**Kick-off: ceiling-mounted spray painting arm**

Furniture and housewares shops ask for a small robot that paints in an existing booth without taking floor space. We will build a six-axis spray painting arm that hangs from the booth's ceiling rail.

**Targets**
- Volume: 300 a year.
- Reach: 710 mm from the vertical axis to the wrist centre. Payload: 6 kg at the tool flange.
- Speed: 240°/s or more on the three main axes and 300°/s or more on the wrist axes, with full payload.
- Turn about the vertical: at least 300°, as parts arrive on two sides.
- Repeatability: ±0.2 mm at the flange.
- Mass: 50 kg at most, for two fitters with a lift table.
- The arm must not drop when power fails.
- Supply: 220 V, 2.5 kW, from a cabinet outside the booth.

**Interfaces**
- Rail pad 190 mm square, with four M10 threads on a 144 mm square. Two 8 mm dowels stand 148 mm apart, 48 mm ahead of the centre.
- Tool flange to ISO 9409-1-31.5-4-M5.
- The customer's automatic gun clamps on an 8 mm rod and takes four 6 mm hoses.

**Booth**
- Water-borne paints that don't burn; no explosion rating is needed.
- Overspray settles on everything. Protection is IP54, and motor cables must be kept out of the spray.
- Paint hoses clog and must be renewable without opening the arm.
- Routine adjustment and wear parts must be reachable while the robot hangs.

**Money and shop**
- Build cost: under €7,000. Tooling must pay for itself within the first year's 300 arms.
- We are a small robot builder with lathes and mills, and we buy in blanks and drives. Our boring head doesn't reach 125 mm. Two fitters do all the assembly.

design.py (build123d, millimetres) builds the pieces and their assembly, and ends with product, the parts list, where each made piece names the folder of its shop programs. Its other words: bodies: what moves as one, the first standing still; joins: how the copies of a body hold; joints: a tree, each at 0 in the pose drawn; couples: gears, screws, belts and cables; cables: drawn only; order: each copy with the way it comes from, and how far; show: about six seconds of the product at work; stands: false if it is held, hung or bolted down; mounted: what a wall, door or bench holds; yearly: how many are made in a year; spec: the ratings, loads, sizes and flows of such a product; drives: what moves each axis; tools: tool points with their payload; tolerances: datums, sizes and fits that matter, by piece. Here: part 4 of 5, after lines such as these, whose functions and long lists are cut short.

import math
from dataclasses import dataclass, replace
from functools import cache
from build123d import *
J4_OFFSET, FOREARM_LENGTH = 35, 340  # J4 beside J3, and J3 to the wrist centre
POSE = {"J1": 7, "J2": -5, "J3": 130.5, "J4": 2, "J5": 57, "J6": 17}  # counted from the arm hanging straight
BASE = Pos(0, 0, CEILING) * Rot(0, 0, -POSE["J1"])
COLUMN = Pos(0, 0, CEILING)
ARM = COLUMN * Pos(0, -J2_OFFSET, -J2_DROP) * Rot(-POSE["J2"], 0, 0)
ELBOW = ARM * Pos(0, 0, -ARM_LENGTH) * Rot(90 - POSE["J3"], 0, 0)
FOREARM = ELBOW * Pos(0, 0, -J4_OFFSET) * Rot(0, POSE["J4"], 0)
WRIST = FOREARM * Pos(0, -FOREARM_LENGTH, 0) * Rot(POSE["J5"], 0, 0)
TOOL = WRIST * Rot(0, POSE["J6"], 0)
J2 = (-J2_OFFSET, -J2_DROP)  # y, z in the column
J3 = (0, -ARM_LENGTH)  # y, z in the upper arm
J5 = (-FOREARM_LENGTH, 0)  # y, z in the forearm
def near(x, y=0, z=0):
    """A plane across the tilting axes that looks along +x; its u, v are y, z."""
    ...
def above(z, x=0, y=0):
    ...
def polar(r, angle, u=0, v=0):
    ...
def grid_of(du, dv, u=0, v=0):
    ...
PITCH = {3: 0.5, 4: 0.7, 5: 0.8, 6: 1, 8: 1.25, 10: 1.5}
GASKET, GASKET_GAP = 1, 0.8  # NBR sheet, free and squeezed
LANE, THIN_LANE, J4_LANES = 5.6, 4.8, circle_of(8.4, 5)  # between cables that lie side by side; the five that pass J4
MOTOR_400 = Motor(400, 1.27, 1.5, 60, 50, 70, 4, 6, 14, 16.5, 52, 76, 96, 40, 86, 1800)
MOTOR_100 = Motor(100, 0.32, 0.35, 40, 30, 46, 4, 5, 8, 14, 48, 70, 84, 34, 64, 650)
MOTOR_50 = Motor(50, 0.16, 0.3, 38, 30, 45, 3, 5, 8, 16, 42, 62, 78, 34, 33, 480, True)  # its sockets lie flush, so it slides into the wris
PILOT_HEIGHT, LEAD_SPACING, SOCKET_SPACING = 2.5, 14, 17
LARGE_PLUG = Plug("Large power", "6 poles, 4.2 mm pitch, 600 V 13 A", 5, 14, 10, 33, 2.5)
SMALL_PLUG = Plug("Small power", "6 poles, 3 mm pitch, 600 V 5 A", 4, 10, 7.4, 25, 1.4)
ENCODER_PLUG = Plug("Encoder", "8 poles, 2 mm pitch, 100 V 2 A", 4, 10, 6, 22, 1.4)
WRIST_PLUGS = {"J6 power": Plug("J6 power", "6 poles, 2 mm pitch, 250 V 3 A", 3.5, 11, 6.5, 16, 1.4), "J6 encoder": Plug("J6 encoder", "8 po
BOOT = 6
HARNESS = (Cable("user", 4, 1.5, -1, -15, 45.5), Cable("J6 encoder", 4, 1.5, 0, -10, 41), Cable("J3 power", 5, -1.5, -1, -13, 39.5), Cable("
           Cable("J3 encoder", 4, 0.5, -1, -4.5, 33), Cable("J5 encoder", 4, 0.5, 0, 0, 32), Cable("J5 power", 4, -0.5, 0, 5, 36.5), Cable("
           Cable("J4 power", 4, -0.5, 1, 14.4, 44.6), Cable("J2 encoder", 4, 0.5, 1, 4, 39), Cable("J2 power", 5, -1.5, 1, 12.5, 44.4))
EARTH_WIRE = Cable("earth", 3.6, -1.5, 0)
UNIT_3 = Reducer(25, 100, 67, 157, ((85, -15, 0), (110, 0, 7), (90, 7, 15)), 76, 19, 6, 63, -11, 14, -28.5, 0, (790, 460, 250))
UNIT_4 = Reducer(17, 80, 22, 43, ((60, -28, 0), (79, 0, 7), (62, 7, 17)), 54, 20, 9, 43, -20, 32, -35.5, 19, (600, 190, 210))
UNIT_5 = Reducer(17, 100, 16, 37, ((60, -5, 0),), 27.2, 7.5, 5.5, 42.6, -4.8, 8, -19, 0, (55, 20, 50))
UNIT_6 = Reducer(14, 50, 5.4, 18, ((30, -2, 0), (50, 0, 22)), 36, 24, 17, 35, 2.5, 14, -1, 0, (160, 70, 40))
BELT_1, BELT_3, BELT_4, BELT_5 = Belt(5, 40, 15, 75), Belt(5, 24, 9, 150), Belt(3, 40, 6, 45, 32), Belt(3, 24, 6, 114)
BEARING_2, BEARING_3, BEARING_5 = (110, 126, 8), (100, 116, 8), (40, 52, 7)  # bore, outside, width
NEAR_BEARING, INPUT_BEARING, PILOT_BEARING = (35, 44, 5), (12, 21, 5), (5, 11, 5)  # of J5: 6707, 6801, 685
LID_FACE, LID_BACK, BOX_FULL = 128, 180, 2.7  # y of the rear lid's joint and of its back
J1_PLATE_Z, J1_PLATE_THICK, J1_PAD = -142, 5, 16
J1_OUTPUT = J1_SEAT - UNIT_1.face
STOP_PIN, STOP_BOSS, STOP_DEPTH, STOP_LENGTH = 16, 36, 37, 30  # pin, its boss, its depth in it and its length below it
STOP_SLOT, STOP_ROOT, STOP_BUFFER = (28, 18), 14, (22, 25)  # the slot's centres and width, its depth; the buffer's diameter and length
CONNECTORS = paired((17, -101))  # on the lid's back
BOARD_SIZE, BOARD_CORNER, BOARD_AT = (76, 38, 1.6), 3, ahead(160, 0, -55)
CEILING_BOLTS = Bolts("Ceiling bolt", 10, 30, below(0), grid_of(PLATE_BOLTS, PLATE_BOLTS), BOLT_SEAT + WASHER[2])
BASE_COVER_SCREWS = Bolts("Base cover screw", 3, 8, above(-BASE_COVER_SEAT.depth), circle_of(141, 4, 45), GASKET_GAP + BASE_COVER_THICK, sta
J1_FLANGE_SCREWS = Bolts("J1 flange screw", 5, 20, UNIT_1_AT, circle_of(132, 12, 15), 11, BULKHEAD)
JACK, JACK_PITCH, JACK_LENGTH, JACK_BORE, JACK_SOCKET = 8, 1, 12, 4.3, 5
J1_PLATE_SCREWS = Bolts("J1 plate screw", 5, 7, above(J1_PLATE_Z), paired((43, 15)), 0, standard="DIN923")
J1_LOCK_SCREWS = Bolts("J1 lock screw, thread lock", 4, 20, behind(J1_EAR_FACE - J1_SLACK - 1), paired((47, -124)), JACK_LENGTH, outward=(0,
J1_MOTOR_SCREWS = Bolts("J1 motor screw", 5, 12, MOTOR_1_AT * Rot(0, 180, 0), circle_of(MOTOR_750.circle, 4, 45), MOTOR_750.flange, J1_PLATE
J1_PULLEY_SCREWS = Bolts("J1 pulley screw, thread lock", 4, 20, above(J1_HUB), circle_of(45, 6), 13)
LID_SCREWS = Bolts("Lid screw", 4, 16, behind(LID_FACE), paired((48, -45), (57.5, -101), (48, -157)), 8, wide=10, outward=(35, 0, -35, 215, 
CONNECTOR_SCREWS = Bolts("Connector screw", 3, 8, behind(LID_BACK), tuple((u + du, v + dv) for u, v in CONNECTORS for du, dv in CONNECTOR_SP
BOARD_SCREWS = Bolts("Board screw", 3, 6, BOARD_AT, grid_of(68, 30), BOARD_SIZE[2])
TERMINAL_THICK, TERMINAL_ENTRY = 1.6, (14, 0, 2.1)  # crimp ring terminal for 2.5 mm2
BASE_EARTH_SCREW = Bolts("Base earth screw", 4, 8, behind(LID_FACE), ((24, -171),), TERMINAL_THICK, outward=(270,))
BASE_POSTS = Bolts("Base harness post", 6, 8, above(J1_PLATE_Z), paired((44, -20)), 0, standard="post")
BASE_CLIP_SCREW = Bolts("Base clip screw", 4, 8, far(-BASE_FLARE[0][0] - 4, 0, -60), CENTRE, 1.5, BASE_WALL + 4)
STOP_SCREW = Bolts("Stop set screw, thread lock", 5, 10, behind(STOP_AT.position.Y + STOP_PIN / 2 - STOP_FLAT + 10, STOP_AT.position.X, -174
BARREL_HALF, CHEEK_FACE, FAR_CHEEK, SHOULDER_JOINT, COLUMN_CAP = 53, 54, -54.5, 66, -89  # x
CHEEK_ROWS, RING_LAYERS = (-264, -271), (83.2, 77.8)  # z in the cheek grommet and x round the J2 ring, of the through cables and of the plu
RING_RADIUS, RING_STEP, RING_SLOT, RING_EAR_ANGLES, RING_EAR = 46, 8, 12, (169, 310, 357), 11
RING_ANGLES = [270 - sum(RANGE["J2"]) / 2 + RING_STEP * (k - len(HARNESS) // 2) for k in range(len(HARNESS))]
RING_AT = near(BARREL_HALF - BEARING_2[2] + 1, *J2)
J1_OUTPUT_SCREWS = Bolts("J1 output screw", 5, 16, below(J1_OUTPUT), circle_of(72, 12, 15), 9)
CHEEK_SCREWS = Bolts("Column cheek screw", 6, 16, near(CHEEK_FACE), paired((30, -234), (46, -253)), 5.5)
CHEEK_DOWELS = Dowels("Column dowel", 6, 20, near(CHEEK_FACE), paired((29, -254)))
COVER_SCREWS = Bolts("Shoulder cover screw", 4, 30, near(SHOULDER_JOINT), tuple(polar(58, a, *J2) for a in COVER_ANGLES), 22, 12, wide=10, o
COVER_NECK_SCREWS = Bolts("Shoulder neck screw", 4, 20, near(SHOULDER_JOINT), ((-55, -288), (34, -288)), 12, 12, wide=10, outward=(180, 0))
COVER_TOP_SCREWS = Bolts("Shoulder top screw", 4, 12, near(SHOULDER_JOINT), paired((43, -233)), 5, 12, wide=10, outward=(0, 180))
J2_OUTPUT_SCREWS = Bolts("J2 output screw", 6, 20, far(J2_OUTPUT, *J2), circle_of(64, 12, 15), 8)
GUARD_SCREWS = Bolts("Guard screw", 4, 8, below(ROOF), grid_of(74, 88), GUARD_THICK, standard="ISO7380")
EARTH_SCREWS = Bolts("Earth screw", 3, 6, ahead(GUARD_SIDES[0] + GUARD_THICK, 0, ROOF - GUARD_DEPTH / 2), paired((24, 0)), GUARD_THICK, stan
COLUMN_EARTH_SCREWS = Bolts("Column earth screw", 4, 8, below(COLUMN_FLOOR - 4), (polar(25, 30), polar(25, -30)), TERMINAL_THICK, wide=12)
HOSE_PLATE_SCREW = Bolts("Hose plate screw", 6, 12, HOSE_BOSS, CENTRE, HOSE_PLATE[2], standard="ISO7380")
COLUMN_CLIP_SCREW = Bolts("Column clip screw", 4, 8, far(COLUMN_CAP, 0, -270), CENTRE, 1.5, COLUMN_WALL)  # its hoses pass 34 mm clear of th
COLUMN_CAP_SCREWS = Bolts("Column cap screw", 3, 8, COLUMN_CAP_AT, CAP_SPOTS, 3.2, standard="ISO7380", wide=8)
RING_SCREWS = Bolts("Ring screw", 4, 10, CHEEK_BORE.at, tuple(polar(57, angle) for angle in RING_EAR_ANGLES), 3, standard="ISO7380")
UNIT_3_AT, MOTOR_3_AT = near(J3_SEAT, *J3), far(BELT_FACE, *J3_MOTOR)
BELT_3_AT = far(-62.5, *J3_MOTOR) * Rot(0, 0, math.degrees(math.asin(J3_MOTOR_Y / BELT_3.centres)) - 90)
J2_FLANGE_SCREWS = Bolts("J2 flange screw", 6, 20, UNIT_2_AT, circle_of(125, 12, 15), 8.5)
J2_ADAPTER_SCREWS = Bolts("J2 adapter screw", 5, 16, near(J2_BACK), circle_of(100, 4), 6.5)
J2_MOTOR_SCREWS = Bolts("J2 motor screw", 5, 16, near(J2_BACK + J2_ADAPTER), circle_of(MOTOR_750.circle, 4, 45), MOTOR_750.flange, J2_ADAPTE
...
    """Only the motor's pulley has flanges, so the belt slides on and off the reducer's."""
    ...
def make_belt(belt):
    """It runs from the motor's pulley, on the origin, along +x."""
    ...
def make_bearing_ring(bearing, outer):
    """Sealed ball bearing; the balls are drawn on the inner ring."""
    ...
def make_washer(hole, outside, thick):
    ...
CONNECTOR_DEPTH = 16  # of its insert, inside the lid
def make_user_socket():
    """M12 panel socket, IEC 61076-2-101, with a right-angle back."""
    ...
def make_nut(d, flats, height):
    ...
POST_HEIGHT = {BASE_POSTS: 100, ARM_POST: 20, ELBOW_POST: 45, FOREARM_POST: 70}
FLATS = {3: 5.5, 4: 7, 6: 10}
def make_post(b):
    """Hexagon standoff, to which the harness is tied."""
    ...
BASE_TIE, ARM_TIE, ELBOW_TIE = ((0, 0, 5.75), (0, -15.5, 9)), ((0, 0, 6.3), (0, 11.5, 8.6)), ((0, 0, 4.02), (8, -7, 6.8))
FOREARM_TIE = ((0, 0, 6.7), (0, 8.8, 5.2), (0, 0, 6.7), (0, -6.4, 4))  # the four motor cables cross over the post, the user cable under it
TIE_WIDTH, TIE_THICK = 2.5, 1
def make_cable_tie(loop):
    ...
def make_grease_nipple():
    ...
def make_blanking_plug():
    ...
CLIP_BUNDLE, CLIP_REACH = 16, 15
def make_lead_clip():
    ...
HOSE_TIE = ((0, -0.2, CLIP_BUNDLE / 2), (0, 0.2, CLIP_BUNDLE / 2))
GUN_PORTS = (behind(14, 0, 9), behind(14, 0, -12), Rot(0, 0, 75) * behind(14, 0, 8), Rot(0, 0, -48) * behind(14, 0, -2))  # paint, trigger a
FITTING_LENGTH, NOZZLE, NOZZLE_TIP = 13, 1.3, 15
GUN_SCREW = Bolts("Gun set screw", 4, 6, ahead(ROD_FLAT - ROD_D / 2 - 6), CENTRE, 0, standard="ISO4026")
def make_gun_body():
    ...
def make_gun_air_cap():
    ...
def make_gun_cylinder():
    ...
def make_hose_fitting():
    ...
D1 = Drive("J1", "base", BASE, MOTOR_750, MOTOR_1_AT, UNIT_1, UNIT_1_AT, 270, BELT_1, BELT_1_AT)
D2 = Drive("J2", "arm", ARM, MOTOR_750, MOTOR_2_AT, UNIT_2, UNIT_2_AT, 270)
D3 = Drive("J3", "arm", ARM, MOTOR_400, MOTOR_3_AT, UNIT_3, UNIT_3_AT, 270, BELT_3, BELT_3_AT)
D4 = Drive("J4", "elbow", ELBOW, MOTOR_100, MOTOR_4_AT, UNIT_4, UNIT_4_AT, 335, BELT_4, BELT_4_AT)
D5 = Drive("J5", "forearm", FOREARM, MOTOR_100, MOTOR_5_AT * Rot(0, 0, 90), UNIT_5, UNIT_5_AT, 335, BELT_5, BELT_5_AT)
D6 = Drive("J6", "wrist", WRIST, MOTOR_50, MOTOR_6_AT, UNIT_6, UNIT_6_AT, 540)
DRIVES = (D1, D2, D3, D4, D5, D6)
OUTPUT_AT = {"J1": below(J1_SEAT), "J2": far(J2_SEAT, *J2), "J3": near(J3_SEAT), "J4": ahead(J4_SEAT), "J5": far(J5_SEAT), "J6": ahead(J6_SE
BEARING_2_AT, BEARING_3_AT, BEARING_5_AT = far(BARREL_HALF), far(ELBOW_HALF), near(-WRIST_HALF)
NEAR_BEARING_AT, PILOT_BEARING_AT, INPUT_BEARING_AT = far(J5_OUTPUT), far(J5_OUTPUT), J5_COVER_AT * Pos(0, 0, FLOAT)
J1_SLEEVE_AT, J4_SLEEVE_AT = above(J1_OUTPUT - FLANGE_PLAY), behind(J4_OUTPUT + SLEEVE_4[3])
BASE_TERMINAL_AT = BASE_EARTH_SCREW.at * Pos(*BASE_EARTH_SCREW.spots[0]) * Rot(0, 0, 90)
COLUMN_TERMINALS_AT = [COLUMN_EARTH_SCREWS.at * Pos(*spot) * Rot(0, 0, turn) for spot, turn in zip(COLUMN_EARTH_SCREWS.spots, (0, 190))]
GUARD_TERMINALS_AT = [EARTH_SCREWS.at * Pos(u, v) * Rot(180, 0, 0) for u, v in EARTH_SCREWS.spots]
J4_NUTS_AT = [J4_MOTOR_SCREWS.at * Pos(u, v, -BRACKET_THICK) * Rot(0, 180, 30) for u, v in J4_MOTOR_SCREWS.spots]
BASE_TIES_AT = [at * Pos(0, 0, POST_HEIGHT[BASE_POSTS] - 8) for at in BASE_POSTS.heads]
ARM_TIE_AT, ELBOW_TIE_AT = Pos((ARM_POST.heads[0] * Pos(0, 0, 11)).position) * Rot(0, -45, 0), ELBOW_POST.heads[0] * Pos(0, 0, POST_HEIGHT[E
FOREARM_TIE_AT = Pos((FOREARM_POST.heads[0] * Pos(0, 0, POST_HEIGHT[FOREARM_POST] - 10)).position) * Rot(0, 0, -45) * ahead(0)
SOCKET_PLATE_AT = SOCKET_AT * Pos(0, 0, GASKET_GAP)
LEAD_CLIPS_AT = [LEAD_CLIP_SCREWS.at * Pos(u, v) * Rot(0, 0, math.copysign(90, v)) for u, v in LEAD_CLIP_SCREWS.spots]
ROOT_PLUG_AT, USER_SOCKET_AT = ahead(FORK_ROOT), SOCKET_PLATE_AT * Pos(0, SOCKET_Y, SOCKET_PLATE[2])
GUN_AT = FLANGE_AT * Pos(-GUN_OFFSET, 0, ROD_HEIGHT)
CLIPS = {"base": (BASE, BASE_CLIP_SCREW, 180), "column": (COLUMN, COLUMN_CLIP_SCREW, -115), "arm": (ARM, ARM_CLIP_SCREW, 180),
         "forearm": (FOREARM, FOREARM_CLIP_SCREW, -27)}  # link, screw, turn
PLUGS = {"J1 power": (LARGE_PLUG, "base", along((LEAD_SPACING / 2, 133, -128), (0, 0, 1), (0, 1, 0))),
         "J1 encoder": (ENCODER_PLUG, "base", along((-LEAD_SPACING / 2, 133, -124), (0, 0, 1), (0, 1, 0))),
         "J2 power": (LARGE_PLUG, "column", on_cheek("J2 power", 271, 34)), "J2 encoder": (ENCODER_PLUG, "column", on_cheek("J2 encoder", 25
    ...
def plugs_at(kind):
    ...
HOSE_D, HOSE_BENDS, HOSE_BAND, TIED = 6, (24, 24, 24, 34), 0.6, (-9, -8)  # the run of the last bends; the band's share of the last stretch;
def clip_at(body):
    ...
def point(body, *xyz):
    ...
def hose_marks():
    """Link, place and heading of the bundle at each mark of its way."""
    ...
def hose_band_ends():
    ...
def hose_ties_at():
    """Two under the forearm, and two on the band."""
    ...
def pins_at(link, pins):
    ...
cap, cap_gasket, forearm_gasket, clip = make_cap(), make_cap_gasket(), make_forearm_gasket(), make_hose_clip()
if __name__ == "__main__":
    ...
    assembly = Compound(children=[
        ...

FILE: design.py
        ELBOW * OUTPUT_AT["J3"] * make_unit_output(UNIT_3, OUTPUT_AT["J3"], J3_OUTPUT_SCREWS),  # J3 flexspline-1
        ARM * D3.input_at * make_wave_generator(UNIT_3, UNIT_3_AT, MOTOR_400),  # J3 wave generator-1
        ARM * BELT_3_AT * make_pulley(BELT_3, MOTOR_400),  # J3 motor pulley-1
        ARM * D3.driven_at * make_pulley(BELT_3, MOTOR_400, False),  # J3 pulley-1
        *[ARM * at * pulley_screw(MOTOR_400).at * screw_of(pulley_screw(MOTOR_400)) for at in (BELT_3_AT, D3.driven_at)],  # J3 pulley set screw
        ARM * BELT_3_AT * make_belt(BELT_3),  # J3 belt-1
        ARM * ARM_POST.heads[0] * make_post(ARM_POST),  # Arm harness post-1
        ARM * ARM_TIE_AT * make_cable_tie(ARM_TIE),  # Arm cable tie-1
        *[at * make_dowel(ARM_DOWELS.d, ARM_DOWELS.length, DOWEL_BORE) for at in pins_at(ARM, ARM_DOWELS)],  # Arm dowel
        *[ARM * at * make_washer(*CHEEK_WASHER) for at in ARM_CHEEK_SEATS.heads],  # Arm cheek washer
        *[ARM * at * screw_of(J2_FLANGE_SCREWS) for at in J2_FLANGE_SCREWS.heads],  # J2 flange screw
        *[ARM * at * screw_of(J2_ADAPTER_SCREWS) for at in J2_ADAPTER_SCREWS.heads],  # J2 adapter screw
        *[ARM * at * screw_of(J2_MOTOR_SCREWS) for at in J2_MOTOR_SCREWS.heads],  # J2 motor screw
        *[ARM * at * screw_of(J2_END_SCREW) for at in J2_END_SCREW.heads],  # J2 end screw, thread lock
        *[ARM * at * screw_of(J3_FLANGE_SCREWS) for at in J3_FLANGE_SCREWS.heads],  # J3 flange screw
        *[ARM * at * screw_of(J3_PLATE_SCREWS) for at in J3_PLATE_SCREWS.heads],  # J3 plate screw
        *[ARM * at * screw_of(J3_MOTOR_SCREWS) for at in J3_MOTOR_SCREWS.heads],  # J3 motor screw
        *[ARM * at * screw_of(BELT_COVER_SCREWS) for at in BELT_COVER_SCREWS.heads],  # Belt cover screw
        *[ARM * at * screw_of(ARM_CHEEK_TOP_SCREWS) for at in ARM_CHEEK_TOP_SCREWS.heads],  # Arm cheek top screw
        *[ARM * at * screw_of(ARM_CHEEK_SCREWS) for at in ARM_CHEEK_SCREWS.heads],  # Arm cheek screw
        *[ARM * at * screw_of(ARM_CAP_SCREWS) for at in ARM_CAP_SCREWS.heads],  # Arm cap screw
        *[ARM * at * screw_of(ARM_CLIP_SCREW) for at in ARM_CLIP_SCREW.heads],  # Arm clip screw

        ELBOW * make_elbow_housing(),  # Elbow housing-1
        ELBOW * BEARING_3_AT * make_bearing_ring(BEARING_3, True),  # J3 bearing outer ring-1
        ELBOW * BEARING_3_AT * make_bearing_ring(BEARING_3, False),  # J3 bearing inner ring-1
        ELBOW * make_j4_motor_bracket(),  # J4 motor bracket-1
        *[ELBOW * at * make_nut(4, FLATS[4], 3.2) for at in J4_NUTS_AT],  # J4 motor nut
        ELBOW * ELBOW_POST.heads[0] * make_post(ELBOW_POST),  # Elbow harness post-1
        ELBOW * ELBOW_TIE_AT * make_cable_tie(ELBOW_TIE),  # Elbow cable tie-1
        ELBOW * D4.motor_at * make_stator(MOTOR_100),  # J4 motor stator-1
        ELBOW * D4.rotor_at * make_rotor(MOTOR_100),  # J4 motor rotor-1
        ELBOW * D4.motor_at * make_brake(MOTOR_100),  # J4 motor brake-1
        ELBOW * D4.motor_at * make_encoder(MOTOR_100),  # J4 motor encoder-1
        ELBOW * UNIT_4_AT * make_unit_housing(UNIT_4, UNIT_4_AT, J4_FLANGE_SCREWS),  # J4 reducer-1
        FOREARM * OUTPUT_AT["J4"] * make_unit_output(UNIT_4, OUTPUT_AT["J4"], J4_OUTPUT_SCREWS),  # J4 flexspline-1
        ELBOW * UNIT_4_AT * make_wave_generator(UNIT_4, UNIT_4_AT, screws=J4_PULLEY_SCREWS),  # J4 wave generator-1
        ELBOW * J4_PULLEY_SCREWS.at * make_j4_pulley(),  # J4 pulley-1
        ELBOW * BELT_4_AT * make_pulley(BELT_4.at_motor, MOTOR_100),  # J4 motor pulley-1
        ELBOW * BELT_4_AT * pulley_screw(MOTOR_100).at * screw_of(pulley_screw(MOTOR_100)),  # J4 pulley set screw-1
        ELBOW * BELT_4_AT * make_belt(BELT_4),  # J4 belt-1
        *[ELBOW * at * screw_of(J3_OUTPUT_SCREWS) for at in J3_OUTPUT_SCREWS.heads],  # J3 output screw
        *[ELBOW * at * screw_of(J4_FLANGE_SCREWS) for at in J4_FLANGE_SCREWS.heads],  # J4 flange screw
        *[ELBOW * at * screw_of(J4_PULLEY_SCREWS) for at in J4_PULLEY_SCREWS.heads],  # J4 pulley screw, thread lock
        *[ELBOW * at * screw_of(BRACKET_SCREWS) for at in BRACKET_SCREWS.heads],  # J4 bracket screw, thread lock
        *[ELBOW * at * screw_of(J4_MOTOR_SCREWS) for at in J4_MOTOR_SCREWS.heads],  # J4 motor screw

        FOREARM * make_forearm(),  # Forearm-1
        FOREARM * make_near_forearm_cover(),  # Near forearm cover-1
        FOREARM * make_far_forearm_cover(),  # Far forearm cover-1
        *[FOREARM * near(x) * forearm_gasket for x in (FOREARM_HALF, -FOREARM_HALF - GASKET_GAP)],  # Forearm gasket
        FOREARM * HUB_AT * make_forearm_hub(),  # Forearm hub-1
        FOREARM * J4_SLEEVE_AT * make_j4_sleeve(),  # J4 sleeve-1
        FOREARM * ROOT_PLUG_AT * make_blanking_plug(),  # Blanking plug-1
        FOREARM * FOREARM_POST.heads[0] * make_post(FOREARM_POST),  # Forearm harness post-1
        FOREARM * FOREARM_TIE_AT * make_cable_tie(FOREARM_TIE),  # Forearm cable tie-1
        FOREARM * STUB_BORE.at * make_stub_shim(),  # Stub shim-1
        FOREARM * STUB_AT * make_wrist_stub(),  # Wrist stub-1
        *[FOREARM * at * make_lead_clip() for at in LEAD_CLIPS_AT],  # Lead clip
        FOREARM * SOCKET_AT * make_socket_gasket(),  # Socket gasket-1
        FOREARM * SOCKET_PLATE_AT * make_socket_plate(),  # Socket plate-1
        FOREARM * USER_SOCKET_AT * make_user_socket(),  # User socket-1
        FOREARM * SOCKET_PLATE_AT * Pos(0, SOCKET_Y, -3) * make_nut(12, 13.5, 3),  # Socket nut-1
        FOREARM * MOTOR_5_AT * make_j5_motor_plate(),  # J5 motor plate-1
        FOREARM * D5.motor_at * make_stator(MOTOR_100),  # J5 motor stator-1
        FOREARM * D5.rotor_at * make_rotor(MOTOR_100),  # J5 motor rotor-1
        FOREARM * D5.motor_at * make_brake(MOTOR_100),  # J5 motor brake-1
        FOREARM * D5.motor_at * make_encoder(MOTOR_100),  # J5 motor encoder-1
        FOREARM * UNIT_5_AT * make_flat_spline(),  # J5 reducer-1
        WRIST * OUTPUT_AT["J5"] * make_flat_flexspline(),  # J5 flexspline-1
        FOREARM * D5.input_at * make_flat_generator(),  # J5 wave generator-1
        FOREARM * J5_BORE.at * make_j5_sleeve(),  # J5 sleeve-1
        FOREARM * J5_COVER_AT * make_j5_cover(),  # J5 cover-1
        FOREARM * INPUT_BEARING_AT * make_bearing_ring(INPUT_BEARING, True),  # J5 input bearing outer ring-1
        FOREARM * INPUT_BEARING_AT * make_bearing_ring(INPUT_BEARING, False),  # J5 input bearing inner ring-1
        FOREARM * BELT_5_AT * make_pulley(BELT_5, MOTOR_100),  # J5 motor pulley-1
        FOREARM * D5.driven_at * make_pulley(BELT_5, MOTOR_100, False),  # J5 pulley-1
        *[FOREARM * at * pulley_screw(MOTOR_100).at * screw_of(pulley_screw(MOTOR_100)) for at in (BELT_5_AT, D5.driven_at)],  # J5 pulley set screw
        FOREARM * BELT_5_AT * make_belt(BELT_5),  # J5 belt-1
        *[FOREARM * at * screw_of(J4_OUTPUT_SCREWS) for at in J4_OUTPUT_SCREWS.heads],  # J4 output screw
        *[FOREARM * at * screw_of(HUB_SCREWS) for at in HUB_SCREWS.heads],  # Hub screw
        *[FOREARM * at * screw_of(J5_FLANGE_SCREWS) for at in J5_FLANGE_SCREWS.heads],  # J5 flange screw
        *[FOREARM * at * screw_of(J5_PLATE_SCREWS) for at in J5_PLATE_SCREWS.heads],  # J5 plate screw
        *[FOREARM * at * screw_of(J5_MOTOR_SCREWS) for at in J5_MOTOR_SCREWS.heads],  # J5 motor screw
        *[FOREARM * at * screw_of(STUB_SCREWS) for at in STUB_SCREWS.heads],  # Stub screw
        *[FOREARM * at * screw_of(LEAD_CLIP_SCREWS) for at in LEAD_CLIP_SCREWS.heads],  # Lead clip screw
        *[FOREARM * at * screw_of(NEAR_COVER_SCREWS) for at in NEAR_COVER_SCREWS.heads],  # Near cover screw
        *[FOREARM * at * screw_of(FAR_COVER_SCREWS) for at in FAR_COVER_SCREWS.heads],  # Far cover screw
        *[FOREARM * at * screw_of(SOCKET_SCREWS) for at in SOCKET_SCREWS.heads],  # Socket plate screw
        *[FOREARM * at * screw_of(FOREARM_CLIP_SCREW) for at in FOREARM_CLIP_SCREW.heads],  # Forearm clip screw

        WRIST * make_wrist_body(),  # Wrist body-1
        WRIST * BEARING_5_AT * make_bearing_ring(BEARING_5, True),  # J5 bearing outer ring-1
        WRIST * BEARING_5_AT * make_bearing_ring(BEARING_5, False),  # J5 bearing inner ring-1
        WRIST * NEAR_BEARING_AT * make_bearing_ring(NEAR_BEARING, True),  # J5 near bearing outer ring-1
        WRIST * NEAR_BEARING_AT * make_bearing_ring(NEAR_BEARING, False),  # J5 near bearing inner ring-1
        WRIST * PILOT_BEARING_AT * make_bearing_ring(PILOT_BEARING, True),  # J5 pilot bearing outer ring-1
        WRIST * PILOT_BEARING_AT * make_bearing_ring(PILOT_BEARING, False),  # J5 pilot bearing inner ring-1
        WRIST * J6_PLATE_SCREWS.at * make_j6_plate(),  # J6 plate-1
        WRIST * NIPPLE.at * make_grease_nipple(),  # Grease nipple-1
        WRIST * D6.motor_at * make_stator(MOTOR_50),  # J6 motor stator-1
        WRIST * D6.rotor_at * make_rotor(MOTOR_50),  # J6 motor rotor-1
        WRIST * D6.motor_at * make_brake(MOTOR_50),  # J6 motor brake-1
        WRIST * D6.motor_at * make_encoder(MOTOR_50),  # J6 motor encoder-1
        WRIST * D6.outlets[0] * make_wrist_plug(WRIST_PLUGS["J6 power"]),  # J6 power plug-1
        WRIST * D6.outlets[1] * make_wrist_plug(WRIST_PLUGS["J6 encoder"]),  # J6 encoder plug-1
        WRIST * UNIT_6_AT * make_unit_housing(UNIT_6, UNIT_6_AT, None, [J6_UNIT_SCREWS]),  # J6 reducer-1
        TOOL * OUTPUT_AT["J6"] * make_unit_output(UNIT_6, OUTPUT_AT["J6"], J6_OUTPUT_SCREWS, J6_END_SCREW),  # J6 flexspline-1
        WRIST * D6.input_at * make_wave_generator(UNIT_6, UNIT_6_AT, MOTOR_50, J6_END_SCREW),  # J6 wave generator-1
        *[WRIST * at * screw_of(J5_OUTPUT_SCREWS) for at in J5_OUTPUT_SCREWS.heads],  # J5 output screw
        *[WRIST * at * screw_of(J6_PLATE_SCREWS) for at in J6_PLATE_SCREWS.heads],  # J6 plate screw
        *[WRIST * at * screw_of(J6_UNIT_SCREWS) for at in J6_UNIT_SCREWS.heads],  # J6 unit screw
        *[WRIST * at * screw_of(J6_MOTOR_SCREWS) for at in J6_MOTOR_SCREWS.heads],  # J6 motor screw
        *[WRIST * at * screw_of(J6_END_SCREW) for at in J6_END_SCREW.heads],  # J6 end screw, thread lock

        TOOL * FLANGE_AT * make_tool_flange(),  # Tool flange-1
        TOOL * FLANGE_AT * make_gun_adapter(),  # Gun adapter-1
        TOOL * FLANGE_AT * near(ROD_ENDS[0], 0, ROD_HEIGHT) * make_gun_rod(),  # Gun rod-1
        TOOL * GUN_AT * make_gun_body(),  # Spray gun body-1
        TOOL * GUN_AT * make_gun_air_cap(),  # Spray gun air cap-1
        TOOL * GUN_AT * make_gun_cylinder(),  # Spray gun cylinder-1
        *[TOOL * GUN_AT * at * make_hose_fitting() for at in GUN_PORTS],  # Hose fitting
        TOOL * FLANGE_AT * ROD_SCREW.at * screw_of(ROD_SCREW),  # Rod set screw-1
        TOOL * GUN_AT * GUN_SCREW.at * screw_of(GUN_SCREW),  # Gun set screw-1
        *[at * make_dowel(FLANGE_DOWEL.d, FLANGE_DOWEL.length) for at in pins_at(TOOL, FLANGE_DOWEL)],  # Flange dowel
        *[TOOL * at * screw_of(J6_OUTPUT_SCREWS) for at in J6_OUTPUT_SCREWS.heads],  # J6 output screw
        *[TOOL * at * screw_of(ADAPTER_SCREWS) for at in ADAPTER_SCREWS.heads],  # Adapter screw, thread lock
        *[clip_at(body) * clip for body in CLIPS],  # Hose clip
        *[at * make_cable_tie(HOSE_TIE) for at in hose_ties_at()],  # Hose tie
        *[at * make_socket(LARGE_PLUG) for at in plugs_at(LARGE_PLUG)],  # Large power socket
        *[at * make_plug(LARGE_PLUG) for at in plugs_at(LARGE_PLUG)],  # Large power plug
        *[at * make_socket(SMALL_PLUG) for at in plugs_at(SMALL_PLUG)],  # Small power socket
        *[at * make_plug(SMALL_PLUG) for at in plugs_at(SMALL_PLUG)],  # Small power plug
        *[at * make_socket(ENCODER_PLUG) for at in plugs_at(ENCODER_PLUG)],  # Encoder socket
        *[at * make_plug(ENCODER_PLUG) for at in plugs_at(ENCODER_PLUG)],  # Encoder plug
    ])


# ---------------------------------------------------------------- harness and hoses
def listed(vector):
    return [round(c, 3) for c in vector]


def way(place, *xyz):
    return listed((place * Pos(*xyz)).position - place.position)


def cable(d, finish, corners):
    """Straight between the corners, and bent round each as widely as its neighbours allow. Where a corner has a heading, it is a point of a coil."""
    points = [p for _, p, *_ in corners]
    legs = [b - a for a, b in zip(points, points[1:])]
    halves = [0, *(0 if corner[2:] else math.tan(math.radians(a.get_angle(b)) / 2) for corner, a, b in zip(corners[1:], legs, legs[1:])), 0]
    through = [[corners[0][0], listed(points[0]), listed(legs[0].normalized())]]
    for k in range(1, len(legs)):
        radius = min(3.6 * d, *(0.97 * legs[i].length / (halves[i] + halves[i + 1] + 1e-6) for i in (k - 1, k)))
        through += [[corners[k][0], listed(points[k]), listed(heading.normalized())] for heading in corners[k][2:]]
        for side, leg in ((-1, legs[k - 1].normalized()), (1, legs[k].normalized())) if halves[k] > 0.03 else ():
            through.append([corners[k][0], listed(points[k] + leg * side * radius * halves[k]), listed(leg)])
    return {"d": d, "finish": finish, "through": through + [[corners[-1][0], listed(points[-1]), listed(legs[-1].normalized())]]}


def passing(body, link, place, heading):
    """A point of a coil, given in one link and carried by this body."""
    return body, (link * Pos(*place)).position, Vector(way(link, *heading))


def lane(body, spine, u, v):
    """The corners of a cable that keeps its place in a bundle along this spine; u, v are its x, y where the spine starts along z."""
    spine, offset = [Vector(p) for p in spine], Vector(u, v, 0)
    legs = [(b - a).normalized() for a, b in zip(spine, spine[1:])]
    corners = []
    for p, a, b in zip(spine[1:], legs, [*legs[1:], legs[-1]]):
        offset -= a * offset.dot(a + b) / a.dot(a + b)
        corners.append(point(body, *(p + offset)))
        offset -= b * offset.dot(b)
    return corners


def at_connector(side, z, run=16):
    """The first two corners behind the power (-1) or the signal (1) connector, this far above its middle."""
    return [point("base", side * CONNECTORS[0][0], LID_BACK - CONNECTOR_DEPTH - y, CONNECTORS[0][1] + z) for y in (0, run)]


def straight(body, at, *runs):
    return [point(body, *(at * Pos(0, 0, run)).position) for run in runs]


def into_socket(name, run=0):
    kind, body, at = PLUGS[name]
    return straight(body, at, *(-kind.length / 2 - length for length in (run, 0)[not run:]))


def lead(name, run, corners, reach=16):
    """A motor's lead, from its plug to its outlet."""
    (kind, body, at), drive = PLUGS[name], DRIVES[int(name[1]) - 1]
    outlet = drive.outlets["encoder" in name]
    return cable(kind.cable, sheath(name), [*straight(body, at, *(kind.length / 2 + length for length in (0, run)[:1 + bool(run)])), *corners, *straight(drive.body, outlet, reach, 0)])


# Each J6 lead is a clock spring about J5, in a plane of its own under the far forearm cover: hand, x, and the radii of its half turns.
# Over J5's range it goes from 1.2 to 1.8 turns and is only bent
WRIST_COILS = {"J6 power": (1, -44.6, (18, 20.5, 23)), "J6 encoder": (-1, -48.8, (13, 15.5, 18, 22))}

def wrist_lead(name):
    """From the J6 motor through the stub, across the axis, round it, and through a clip on the far prong to its in-line plug."""
    (hand, x, radii), p, (kind, body, at), second = WRIST_COILS[name], WRIST_PLUGS[name], PLUGS[name], "encoder" in name
    bend, hook, side = 3 * p.cable, 135, POSE["J5"] - 90 * hand
    start, heading = polar(SOCKET_SPACING / 2, side, *J5), side + hook * hand
    here = polar(bend, heading, *start)
    coil = [((x + bend, *start), (-1, 0, 0)), ((x, *here), (0, *polar(1, heading)))]
    for k, (radius, sweep) in enumerate(((bend, hook), *((r, 180) for r in radii))):
        centre = polar(radius, heading + 90 * hand, *here)
        for _ in range(3):
            step = (sweep if k < len(radii) else -hand * (side + 2 * hook * hand + 180 * hand * (k - 1)) % 360) / 3
            heading += hand * step
            here = polar(radius, heading - 90 * hand, *centre)
            coil.append(((x, *here), (0, *polar(1, heading))))
    clip = LEAD_CLIPS_AT[second] * Pos(LEAD_CLIP_REACH, 0, LEAD_CLIP_HEIGHT)
    coil += [((x, J5[0] + 22, here[1]), (0, 1, 0)), *((tuple(clip.position + Vector(0, run, 0)), (0, 1, 0)) for run in (-4, 4))]
    corners = [passing("wrist" if k < len(coil) // 2 else body, FOREARM, *mark) for k, mark in enumerate(coil)]
    return cable(p.cable, sheath(name), straight("wrist", D6.outlets[second], p.length / 2 + BOOT) + corners + straight(body, at, kind.length / 2 + 10, kind.length / 2))


def sheath(name):
    return "black rubber" if "power" in name else "grey rubber"


def through_base(c):
    """From a connector past the J1 motor, in a dip that lets the lid come off, down a post, in a loop up the base's front and down the J1 sleeve."""
    side, (x, y) = math.copysign(1, c.column), c.at_j1
    tied = (BASE_TIES_AT[0] * Pos(*BASE_TIE[1][:2])).position
    loop = ((LANE, 0, J1_OUTPUT), (LANE, 0, -19), (LANE, -44, -19), (LANE, -44, -132), (47, -44, -132), (tied.X, tied.Y, -75), (tied.X, tied.Y, -25))
    way_in = ((48, 28, -25), (48, 28, -128), (46.7, 116, -78), (CONNECTORS[0][0], 148, CONNECTORS[0][1]), (CONNECTORS[0][0], LID_BACK - CONNECTOR_DEPTH, CONNECTORS[0][1]))
    return lane("base", [(side * u, v, w) for u, v, w in loop + way_in], x - side * LANE, y)[::-1] + [point("column", x, y, J1_PLATE_Z)]


def to_cheek(c):
    """Through the column's chamber and the cheek grommet to the corner where it turns down under the cover."""
    row = CHEEK_ROWS[c.plugged]
    return [point("column", *c.at_j1, row + (c.column - 0.5) * 2), point("column", 38, c.y, row), point("column", c.layer, c.y, row)]


def round_j2(k):
    """Round the front or the back of the ring's hood, and through its slot into the upper arm's barrel."""
    c, slot = HARNESS[k], RING_ANGLES[k]
    turn = 1 if k < len(HARNESS) // 2 else -1
    start, end = (150 if turn > 0 else 365), slot - turn * max(26, math.degrees(math.acos(c.radius / RING_RADIUS)))
    count = math.ceil(abs(end - start) / 24)
    x, mouth = RING_LAYERS[c.plugged], RING_AT.position.X
    corners = [(x, c.radius, start + (end - start) * i / count) for i in range(count + 1)] + [(x, RING_RADIUS, slot), (mouth - 4, RING_RADIUS, slot), (mouth - 19, RING_RADIUS + 7, slot)]
    return [point("column", x, *polar(radius, angle, *J2)) for x, radius, angle in corners]


ARM_FOLDS = ((2, -57), (2, -88), (33, -88), (33, -119), (-32, -119), (-32, -150))  # x, z of the slack for J2
THROUGH = [c.name for c in HARNESS if not c.plugged]


def folds(k):
    return [point("arm", x, -11 + 5.2 * k, z) for x, z in ARM_FOLDS]


def down_the_arm(name):
    """Past the J3 motor into the arm's cheek."""
    y = 9 + (THROUGH.index(name) - 3) * THIN_LANE
    return [point("arm", 47.6, y, ARM_FOLDS[-1][1]), point("arm", 48, y, -203), point("arm", 61.5, y, -238)]


# From the arm's tie to the elbow's, the seven cables are one round bundle of 12.5, coiled about J3 in the cheek. Over J3's range the coil goes from 1.7 turns
# of radius 38 to 2.5 turns of radius 27, in a room that allows 41
COIL_RADIUS, COIL_TOP, COIL_FOOT, COIL_START = 27.5, 82.5, 50.3, 20  # x of its ends, and the angle at which it begins
COIL_LANES = dict(zip(THROUGH, ((4.2, 180), (4.2, 240), (4.2, 120), (0, 0), (4.2, 60), (4.2, 300), (4.2, 0))))  # radius and angle in the bundle
COIL_LAY = -67  # by which the bundle is laid round on its way, so that the J4 cables end beside their motor


def j3_coil(name):
    """The points of one cable, which keeps its place in the bundle."""
    tie, end = (ARM_TIE_AT * Pos(*ARM_TIE[1][:2])).position, (ARM.inverse() * ELBOW * ELBOW_TIE_AT * Pos(*ELBOW_TIE[1][:2])).position
    y, z = end.Y - J3[0], end.Z - J3[1]
    last = math.degrees(math.atan2(z, y) + math.acos(COIL_RADIUS / math.hypot(y, z))) % 360 - 3 * 360
    count, fall = 19, (COIL_FOOT - COIL_TOP) / math.radians(COIL_START - last) / COIL_RADIUS
    angles = [COIL_START + (last - COIL_START) * k / count for k in range(count + 1)]
    spine = [(tie + Vector(-2, -1, 14), (0.15, 0.1, -1)), (tie, (0.2, 0.2, -1)), (Vector(COIL_TOP, *polar(12, COIL_START + 90, *polar(COIL_RADIUS, COIL_START, *J3))), (0.1, *polar(1, COIL_START - 90)))]
    spine += [(Vector(COIL_TOP + (COIL_FOOT - COIL_TOP) * k / count, *polar(COIL_RADIUS, a, *J3)), (fall, *polar(1, a - 90))) for k, a in enumerate(angles)] + [(end, (-1, 0, 0))]
    (radius, angle), across, marks = COIL_LANES[name], Vector(0, 1, 0), []
    before = Vector(spine[0][1]).normalized()
    for k, (p, heading) in enumerate(spine):
        heading = Vector(heading).normalized()
        across -= (before + heading) * across.dot(heading) / (1 + before.dot(heading))
        across, before = (across - heading * across.dot(heading)).normalized(), heading
        u, v = polar(radius, angle + COIL_LAY * k / (len(spine) - 1))
        marks.append(passing("arm" if k < len(spine) // 2 else "elbow", ARM, p + across * u + heading.cross(across) * v, heading))
    return marks


def through_j4(name, tied):
    u, v = J4_LANES[(4, 0, 3, 1, 2)[THROUGH.index(name)]]
    _, y, z = (ELBOW.inverse() * Pos(tied)).position
    return [point("elbow", u, y, v - J4_OFFSET), point("elbow", u, -50, v - J4_OFFSET), point("forearm", u, -138, v)]


TIE_LANES = dict(zip(("J6 encoder", "J5 encoder", "J6 power", "J5 power"), grid_of(4.2, 4.2, *FOREARM_TIE[1][:2])))  # u, v in the forearm's tie


def through_forearm_tie(name):
    """Over the post toward the plugs, or under it and under the J5 motor to the user socket."""
    if name != "user":
        return straight("forearm", FOREARM_TIE_AT * Pos(*TIE_LANES[name]), -14, 5)
    tied, socket = (FOREARM_TIE_AT * Pos(*FOREARM_TIE[3][:2])).position, USER_SOCKET_AT.position
    return [*(point("forearm", *(tied + Vector(0, -run, -run / 3))) for run in (-10, 15)), point("forearm", -5, socket.Y + 3, SOCKET_AT.position.Z + 12)]


def harness_cables(k):
    """Cable k from its connector to its socket, and the motor's lead from there."""
    c = HARNESS[k]
    name, joint, second = c.name, c.name[:2], "encoder" in c.name
    corners = through_base(c) + to_cheek(c)
    if joint == "J2":
        dip = [point("arm", x, 38, -112 + 6 * second) for x in (30 - 6 * second, -14 + 6 * second)] + [point("arm", -9 + 15 * second, 42, -50), point("arm", 4 + 8 * second, 56, -24)]
        onward = lead(name, 4, round_j2(k) + dip, 20)
    elif joint == "J3":
        onward = lead(name, 8, round_j2(k) + folds(k), 20)
    else:
        corners += round_j2(k) + folds(k) + down_the_arm(name) + j3_coil(name)
        corners += through_j4(name, corners[-1][1]) + through_forearm_tie(name) if joint != "J4" else []
        if name == "user":
            return [cable(c.d, sheath(name), corners)]
        if joint == "J4":
            onward = lead(name, 0, [], 12.6)
        else:
            onward = wrist_lead(name) if joint == "J6" else lead(name, 15 + 1.5 * second, [], 12.6)
    if joint == "J4":
        (x, _, z), y = PLUGS[name][2].position, (ELBOW.inverse() * Pos(corners[-1][1])).position.Y
        corners.append(point("elbow", x, y, z))
    return [cable(c.d, sheath(name), corners + into_socket(name, 0 if joint < "J5" else 13)), onward]


def j1_cables():
    for side, name in ((-1, "J1 power"), (1, "J1 encoder")):
        kind, _, at = PLUGS[name]
        z = at.position.Z - kind.length / 2 - 16
        start = at_connector(side, -3.5 * LANE)
        yield cable(kind.cable, sheath(name), [*start, point("base", side * 25, 146, z), *into_socket(name, 16)])
        yield cable(kind.cable, sheath(name), [*straight("base", at, kind.length / 2), *straight("base", D1.outlets[side > 0], 18, 0)])


def into_terminal(body, at, run):
    reach, _, height = TERMINAL_ENTRY
    return [point(body, *(at * Pos(reach + d, 0, height)).position) for d in (run, 0)]


EARTH_COIL = (-37, -122, 12.5, 153)  # x, z, radius, and y where it begins


def earth_loop():
    """280 mm of wire, coiled in the lid. It is the lid's longest lead, so the lid can be laid aside on it, and its screw on the base driven."""
    (x, z, radius, y), end, count = EARTH_COIL, into_terminal("base", BASE_TERMINAL_AT, 8), 11
    fall = (LID_FACE + TERMINAL_ENTRY[2] - y) / count
    coil = [passing("base", BASE, (x + u, y + fall * k, z + v), (v, 2 * fall / math.pi, -u)) for k in range(count + 1) for u, v in (polar(radius, 270 - 90 * k),)]
    return [*at_connector(-1, -5.5 * LANE, 11.3), *coil, *end]


def earth_wires():
    """From the power connector's earth contact to the base and to the column, from the column to the guard, and from the harness's screens to the guard."""
    to_column = [*through_base(EARTH_WIRE), point("column", *EARTH_WIRE.at_j1, -250), point("column", -48, -16, -245), *into_terminal("column", COLUMN_TERMINALS_AT[0], 14)]
    to_guard = into_terminal("column", COLUMN_TERMINALS_AT[1], 12)[::-1] + into_terminal("column", GUARD_TERMINALS_AT[1], 12)
    drain = [point("column", CHEEK_FACE - 3, HARNESS[0].y - 3, CHEEK_ROWS[0] - 1), *into_terminal("column", GUARD_TERMINALS_AT[0], 7)]
    return [cable(d, "green rubber", corners) for d, corners in (
        (EARTH_WIRE.d, earth_loop()), (EARTH_WIRE.d, to_column), (EARTH_WIRE.d, to_guard), (2, drain))]


BATTERY_PLUG = (17, -10, 8.6)  # top of the header on the board


def looms():
    """The battery's to the signal connector, and the brake cores' from one connector to the other."""
    battery = straight("base", BOARD_AT * Pos(*BATTERY_PLUG), 0, 11) + at_connector(1, 3 * LANE, 23.6)[::-1]
    return [cable(3, "red rubber", battery), cable(4, "blue rubber", at_connector(-1, -2.3 * LANE, 14) + at_connector(1, -2.3 * LANE, 14)[::-1])]


def hose(k):
    """Paint or air, from the ceiling through the four clips to port k of the gun."""
    (u, v), port, bend = polar(4.4, 45 + 90 * k), TOOL * GUN_AT * GUN_PORTS[k], HOSE_BENDS[k]
    through, across = [], Vector(1, 0, 0)
    for body, p, heading in hose_marks():
        across = (across - heading * across.dot(heading)).normalized()
        through.append([body, listed(p + across * u + heading.cross(across) * v), listed(heading)])
    parted, met = Vector(through[-1][1]) + heading * bend, (port * Pos(0, 0, FITTING_LENGTH + bend)).position
    run = met - parted
    corners = (parted + run.normalized() * bend, met - run.normalized() * bend) if run.length > 2.5 * bend else (parted + run / 2,)
    through += [["tool", listed(p), listed(run.normalized())] for p in corners]
    return {"d": HOSE_D, "finish": "clear", "through": through + [["tool", listed((port * Pos(0, 0, FITTING_LENGTH)).position), way(port, 0, 0, -1)]]}


def hose_band():
    """The white wrap that keeps the hoses together, just ahead of where they part."""
    return cable(CLIP_BUNDLE, "white plastic", [("wrist", p) for p in hose_band_ends()])


# ---------------------------------------------------------------- pieces
def copies(b):
    return [f"{b.name}-{k + 1}" for k in range(len(b.spots))]


def one(*names):
    return [f"{name}-1" for name in names]


def made(material, finish, folder):
    return {"folder": folder, "material": material, "finish": finish}


def thread(at, d, pitch, z0, z1, male=False, spot=(0, 0)):
    return {"male": male, "d": d, "pitch": pitch, "from": listed((at * Pos(*spot, z0)).position), "to": listed((at * Pos(*spot, z1)).position)}


def threads(b, place):
    return [thread(b.seen_from(place).at, b.size, PITCH[b.size], 0, b.grip - b.length - 1.5 * PITCH[b.size], spot=spot) for spot in b.spots]


def drive_pieces(d, flange_threads, output_screws, input_screws):
    m, u, j = d.motor, d.unit, d.name
    motor = f"short-frame AC servo motor 220 V {m.watts} W, {m.frame} frame, {m.torque} N m, with 24 V brake {m.brake} N m, 17-bit absolute encoder and "
    motor += "two flush sockets" if m.sockets else "flying leads"
    if u is UNIT_6:
        motor += ", lip seal on the shaft"  # keeps the open gear head's grease from the brake
    kind = {UNIT_5: "flat component set, wave generator on its shaft", UNIT_6: "gear head with four-point bearing and lip seal"}.get(
        u, "hollow shaft, with crossed roller bearing, lip seal at the output and gap seals at the input" if u.bore else "with crossed roller bearing and lip seals")
    unit = f"strain wave reducer size {u.size}, ratio {u.ratio}, {kind}"
    steel = lambda name, grams, finish="steel", **more: {"bought": name, "material": "steel", "finish": finish, "grams": round(grams), **more}
    pieces = {f"{j} motor stator": steel(motor, 0.53 * m.grams, "black paint"),
              f"{j} motor rotor": steel(motor, 0.19 * m.grams, threads=[thread(above(m.shaft_length), m.end_screw, PITCH[m.end_screw], 0, -2.5 * m.end_screw)]),
              f"{j} motor brake": steel(motor, 0.23 * m.grams, "dark grey paint"),
              f"{j} motor encoder": steel(motor, 0.05 * m.grams, "black plastic"),
              f"{j} reducer": steel(unit, u.grams[0], "aluminium" if u is UNIT_6 else "steel", threads=threads(flange_threads, d.unit_at) if flange_threads else []),
              f"{j} flexspline": steel(unit, u.grams[1], threads=threads(output_screws, OUTPUT_AT[j]) if output_screws else []),
              f"{j} wave generator": steel(unit, u.grams[2], threads=threads(input_screws, d.unit_at) if input_screws else [])}
    if d.belt:
        belt, screw = d.belt, pulley_screw(m)
        pulley = lambda p, kind: {"bought": f"timing pulley HTD {p.pitch}M, {p.teeth} teeth, {kind} flanges, bore {m.shaft} with keyway", "material": "aluminium", "finish": "aluminium",
                                  "threads": [thread(near(0), screw.size, PITCH[screw.size], m.shaft / 2, p.outside / 2)]}
        pieces |= {f"{j} belt": {"bought": f"timing belt HTD {belt.length}-{belt.pitch}M-{belt.width}, {belt.pitch} mm pitch", "material": "rubber", "finish": "black rubber"},
                   f"{j} motor pulley": pulley(belt.at_motor, "with"), f"{j} pulley set screw": screw_piece(screw)}
        if not u.bore:
            pieces[f"{j} pulley"] = pulley(belt, "without")
    return pieces


def screw_piece(b):
    """Every screw but the earth screws goes in with medium thread lock; only those that turn or shake most say so in their names"""
    return {"bought": f"{b.standard} M{b.size}x{b.length}", "finish": "blackened steel"}


# The castings are heat treated to T6 before they are milled, which their steps leave out
CAST, BAR, SHEET, NBR = "aluminium A356", "aluminium 6061-T6", "steel DC01", "rubber NBR"
ORANGE, BLACK = "#d8581c paint", "black paint"
SCREWS = {
    "base": (CEILING_BOLTS, BASE_COVER_SCREWS, J1_FLANGE_SCREWS, J1_PLATE_SCREWS, J1_LOCK_SCREWS, J1_MOTOR_SCREWS, LID_SCREWS, CONNECTOR_SCREWS, BOARD_SCREWS, BASE_EARTH_SCREW,
             BASE_CLIP_SCREW, STOP_SCREW),
    "column": (J1_OUTPUT_SCREWS, CHEEK_SCREWS, COVER_SCREWS, COVER_NECK_SCREWS, COVER_TOP_SCREWS, J2_OUTPUT_SCREWS, GUARD_SCREWS, EARTH_SCREWS, HOSE_PLATE_SCREW, COLUMN_CLIP_SCREW,
               COLUMN_CAP_SCREWS, COLUMN_EARTH_SCREWS, RING_SCREWS),
    "arm": (J2_FLANGE_SCREWS, J2_ADAPTER_SCREWS, J2_MOTOR_SCREWS, J3_FLANGE_SCREWS, J3_PLATE_SCREWS, J3_MOTOR_SCREWS, BELT_COVER_SCREWS, ARM_CHEEK_TOP_SCREWS, ARM_CHEEK_SCREWS,
            ARM_CAP_SCREWS, ARM_CLIP_SCREW),
    "elbow": (J3_OUTPUT_SCREWS, J4_FLANGE_SCREWS, BRACKET_SCREWS, J4_MOTOR_SCREWS),
    "forearm": (J4_OUTPUT_SCREWS, HUB_SCREWS, J5_FLANGE_SCREWS, J5_PLATE_SCREWS, J5_MOTOR_SCREWS, STUB_SCREWS, LEAD_CLIP_SCREWS, NEAR_COVER_SCREWS, FAR_COVER_SCREWS, SOCKET_SCREWS,
                FOREARM_CLIP_SCREW),
    "wrist": (J5_OUTPUT_SCREWS, J6_PLATE_SCREWS, J6_UNIT_SCREWS, J6_MOTOR_SCREWS),
    "tool": (J6_OUTPUT_SCREWS, ADAPTER_SCREWS, ROD_SCREW, GUN_SCREW),
    "J1 input": (J1_PULLEY_SCREWS,),
    "J4 input": (J4_PULLEY_SCREWS,),
    "J2 rotor": (J2_END_SCREW,),
    "J6 rotor": (J6_END_SCREW,),
}
MADE = {
    "Base": (CAST, BLACK), "Rear lid": (CAST, BLACK), "Cap": (CAST, BLACK),
    **{name: (CAST, ORANGE) for name in ("Column", "Column cheek", "Shoulder cover", "Upper arm", "Arm cheek", "Belt cover", "Elbow housing", "Forearm", "Near forearm cover",
                                         "Far forearm cover", "Wrist body")},
    **{name: (SHEET, "zinc steel") for name in ("Base cover", "Cable guard", "J4 motor bracket", "Socket plate")},
    **{name: ("mild steel S235", "zinc steel") for name in ("J1 motor plate", "J3 motor plate", "J5 motor plate", "Stop pin")},
    **{name: (NBR, "black rubber") for name in ("Base gasket", "Lid gasket", "Shoulder gasket", "Cap gasket", "Belt gasket", "Forearm gasket", "Socket gasket", "J1 grommet", "Cheek grommet")},
    **{name: (BAR, "aluminium") for name in ("Hose plate", "J1 pulley", "J4 pulley", "J2 adapter", "Forearm hub", "Wrist stub", "J5 cover", "J6 plate", "Gun adapter")},
    **{name: ("acetal (POM)", "white plastic") for name in ("J1 sleeve", "J4 sleeve")},
    "J2 cable ring": ("PA12", "white plastic"),
    **{name: ("stainless steel 303", "stainless steel") for name in ("J5 sleeve", "Tool flange", "Gun rod")},
    "Stub shim": ("stainless steel 304", "stainless steel"),
    "Battery board": ("FR4", "green"),
}
GUN = f"automatic air spray gun, {NOZZLE} mm nozzle, air-operated needle"
CONNECTOR = "heavy-duty rectangular connector, bulkhead housing 16A, "
PIECES = {
    **{name: made(*looks, name.lower().replace(" ", "_")) for name, looks in MADE.items()},
    **{b.name: screw_piece(b) for group in SCREWS.values() for b in group},
    **{p.name: {"bought": f"ISO2338 {p.d}x{p.length}"} for p in (CHEEK_DOWELS, FLANGE_DOWEL)},
    "Arm dowel": {"bought": f"hollow dowel {ARM_DOWELS.d} x {DOWEL_BORE} x {ARM_DOWELS.length}", "material": "steel", "finish": "steel"},
    "Arm cheek washer": {"bought": f"small washer ISO 7092 for M{ARM_CHEEK_SCREWS.size}", "material": "steel", "finish": "blackened steel"},
    **drive_pieces(D1, None, J1_OUTPUT_SCREWS, J1_PULLEY_SCREWS), **drive_pieces(D2, J2_ADAPTER_SCREWS, J2_OUTPUT_SCREWS, None), **drive_pieces(D3, None, J3_OUTPUT_SCREWS, None),
    **drive_pieces(D4, None, J4_OUTPUT_SCREWS, J4_PULLEY_SCREWS), **drive_pieces(D5, None, None, None), **drive_pieces(D6, J6_UNIT_SCREWS, J6_OUTPUT_SCREWS, None),
    **{f"{j} bearing {ring} ring": {"bought": "sealed thin section ball bearing {} x {} x {}, radial clearance C3".format(*size), "material": "steel", "finish": "steel"}
       for j, size in (("J2", BEARING_2), ("J3", BEARING_3), ("J5", BEARING_5), ("J5 near", NEAR_BEARING), ("J5 input", INPUT_BEARING), ("J5 pilot", PILOT_BEARING))
       for ring in ("outer", "inner")},
    **{f"{p.name} {half}": {"bought": f"keyed in-line connector with latch, {p.rating}", "material": "PA6 V0", "finish": "white plastic"}
       for p in (LARGE_PLUG, SMALL_PLUG, ENCODER_PLUG) for half in ("socket", "plug")},
    **{f"{p.name} plug": {"bought": f"keyed motor plug with latch and moulded boot, {p.rating}", "material": "PA6 V0", "finish": "black plastic"} for p in WRIST_PLUGS.values()},
    "Lead clip": {"bought": "P-clip 3.5, nylon", "material": "PA6", "finish": "white plastic"},
    "Power connector": {"bought": CONNECTOR + "crimp insert, 25 poles and earth, 250 V 10 A", "material": "aluminium", "finish": "grey paint", "grams": 110},
    "Signal connector": {"bought": CONNECTOR + "D-sub insert, 50 poles, 50 V 5 A", "material": "aluminium", "finish": "grey paint", "grams": 110},
    J1_PLATE_SCREWS.name: {"bought": f"slotted shoulder screw DIN 923 M{J1_PLATE_SCREWS.size} x {J1_PLATE_THICK}", "material": "steel", "finish": "zinc steel",
                           "threads": [thread(above(0), J1_PLATE_SCREWS.size, PITCH[J1_PLATE_SCREWS.size], 0, -J1_PLATE_SCREWS.length, True)]},
    "J1 jack screw": {"bought": f"hollow adjusting screw M{JACK} x {JACK_PITCH} x {JACK_LENGTH}, hexagon socket", "material": "steel", "finish": "zinc steel",
                      "threads": [thread(above(0), JACK, JACK_PITCH, JACK_LENGTH, 0, True)]},
    "Ceiling washer": {"bought": f"ISO7089 M{CEILING_BOLTS.size}", "finish": "blackened steel"},
    "Stop buffer": {"bought": f"polyurethane buffer tube {STOP_PIN} x {STOP_BUFFER[0]}", "material": "TPU", "finish": "black rubber"},
    **{b.name: {"bought": f"hexagon standoff M{b.size} x {POST_HEIGHT[b]}, male and female", "material": "steel", "finish": "zinc steel",
                "threads": [thread(above(0), b.size, PITCH[b.size], 0, -b.length, True)]} for b in POST_HEIGHT},
    **{name: {"bought": f"crimp ring terminal M{b.size} for 2.5 mm2, with toothed washer", "material": "copper", "finish": "nickel"}
       for name, b in (("Base earth terminal", BASE_EARTH_SCREW), ("Column earth terminal", COLUMN_EARTH_SCREWS), ("Earth terminal", EARTH_SCREWS))},
    **{f"{link} cable tie": {"bought": f"cable tie {TIE_WIDTH} x 200", "material": "PA6", "finish": "black plastic"} for link in ("Base", "Arm", "Elbow", "Forearm")},
    "Hose tie": {"bought": f"cable tie {TIE_WIDTH} x 100", "material": "PA6", "finish": "grey plastic"},
    "J4 motor nut": {"bought": "ISO4032 M4"},
    "Blanking plug": {"bought": f"blanking plug for a hole of {ROOT_HOLE}", "material": "rubber NBR", "finish": "black rubber"},
    "User socket": {"bought": "M12 panel socket, 8 poles, 30 V 2 A", "material": "brass", "finish": "nickel", "threads": [thread(above(0), 12, 1, 0, -8, True)]},

    "Socket nut": {"bought": "lock nut M12 x 1 for a panel socket", "material": "brass", "finish": "nickel", "threads": [thread(above(0), 12, 1, 3, 0)]},
    "Earth nut": {"bought": "ISO4032 M3"},
    "Grease nipple": {"bought": "grease nipple M3", "material": "steel", "finish": "zinc steel", "threads": [thread(above(0), 3, PITCH[3], 0, -NIPPLE.length, True)]},
    "Hose clip": {"bought": f"P-clip {CLIP_BUNDLE}, rubber-lined steel", "material": "steel", "finish": "zinc steel"},
    "Spray gun body": {"bought": GUN, "material": "brass", "finish": "brass", "grams": 180,
                       "threads": [thread(GUN_SCREW.at, 4, PITCH[4], 2, -6), *(thread(port, 8, 1, 2, -5) for port in GUN_PORTS)]},
    "Spray gun air cap": {"bought": GUN, "material": "stainless steel", "finish": "stainless steel", "grams": 35},
    "Spray gun cylinder": {"bought": GUN, "material": "stainless steel", "finish": "stainless steel", "grams": 55},
    "Hose fitting": {"bought": "push-on fitting with cap nut, M8 x 1, for tube 6", "material": "brass", "finish": "nickel", "threads": [thread(above(0), 8, 1, 2, -4, True)]},
}


# ---------------------------------------------------------------- links, joints and drives
def fixed_parts(d):
    return one(f"{d.name} motor stator", f"{d.name} motor brake", f"{d.name} motor encoder", f"{d.name} reducer") + one(f"{d.name} belt") * bool(d.belt)


def halves(name):
    """The socket and the plug of this cable."""
    kind = PLUGS[name][0]
    count = [other for other in PLUGS if PLUGS[other][0] is kind].index(name) + 1
    return f"{kind.name} socket-{count}", f"{kind.name} plug-{count}"


def several(name, count):
    return [f"{name}-{k + 1}" for k in range(count)]


def pulleys(d):
    """The motor's pulley with its set screw, and the reducer's."""
    j = d.name
    return one(f"{j} motor pulley", f"{j} pulley set screw"), one(f"{j} pulley") + [f"{j} pulley set screw-2"] * (not d.unit.bore)


EARTH_TERMINALS, COLUMN_TERMINALS, EARTH_NUTS, J4_NUTS, BASE_TIES = (several(name, 2) for name in ("Earth terminal", "Column earth terminal", "Earth nut", "J4 motor nut", "Base cable tie"))
WASHERS, HOSE_TIES, LEAD_CLIPS, CHEEK_WASHERS = several("Ceiling washer", 4), several("Hose tie", 4), several("Lead clip", 2), several("Arm cheek washer", 2)
LINK_TIES = one("Arm cable tie", "Elbow cable tie", "Forearm cable tie")
J6_PLUGS, JACKS = one(*(f"{name} plug" for name in WRIST_PLUGS)), several("J1 jack screw", 2)
BODIES = {
    "base": one("Base", "Stop pin", "Stop buffer", "Base earth terminal") + copies(BASE_POSTS) + BASE_TIES + WASHERS + JACKS,
    "column": one("Column", "Column cheek", "Shoulder cover", "Shoulder gasket", "Cap", "Cap gasket", "Cable guard", "Hose plate", "J1 sleeve", "J1 flexspline", "J2 flexspline",
                  "J2 bearing inner ring", "J1 grommet", "Cheek grommet", "J2 cable ring") + EARTH_TERMINALS + COLUMN_TERMINALS + EARTH_NUTS + copies(CHEEK_DOWELS),
    "arm": one("Upper arm", "Arm cheek", "Belt cover", "Belt gasket", "J2 adapter", "J2 bearing outer ring", "J3 bearing inner ring", "J3 motor plate", ARM_POST.name, "Arm cable tie")
    + ["Cap-2", "Cap gasket-2"] + copies(ARM_DOWELS) + CHEEK_WASHERS,
    "elbow": one("Elbow housing", "J3 flexspline", "J3 bearing outer ring", "J4 motor bracket", ELBOW_POST.name, "Elbow cable tie") + J4_NUTS,
    "forearm": one("Forearm", "Near forearm cover", "Far forearm cover", "Forearm gasket", "Forearm hub", "J4 sleeve", "J4 flexspline", "Blanking plug", "Wrist stub", "Socket plate",
                   "User socket", "Socket nut", "J5 motor plate", "J5 bearing inner ring", "Socket gasket", "J5 sleeve", "J5 cover", "J5 near bearing outer ring",
                   "J5 input bearing outer ring", "Stub shim", FOREARM_POST.name, "Forearm cable tie") + ["Forearm gasket-2"] + LEAD_CLIPS + HOSE_TIES[:2],
    "wrist": one("Wrist body", "J5 flexspline", "J5 bearing outer ring", "J5 near bearing inner ring", "J5 pilot bearing outer ring", "J6 plate", "Grease nipple") + J6_PLUGS + HOSE_TIES[2:],
    "tool": one("Tool flange", "J6 flexspline", "Gun adapter", "Gun rod", "Spray gun body", "Spray gun air cap", "Spray gun cylinder", "Flange dowel") + several("Hose fitting", len(GUN_PORTS)),
}
for name, (_, body, _) in PLUGS.items():
    BODIES[body] += halves(name)
for name, body in zip(several("Hose clip", len(CLIPS)), CLIPS):
    BODIES[body].append(name)
JOINTS, COUPLES = [], []
AXES = ((COLUMN, (0, 0, 1)), (ARM, (-1, 0, 0)), (ELBOW, (-1, 0, 0)), (FOREARM, (0, 1, 0)), (WRIST, (1, 0, 0)), (TOOL, (0, 1, 0)))
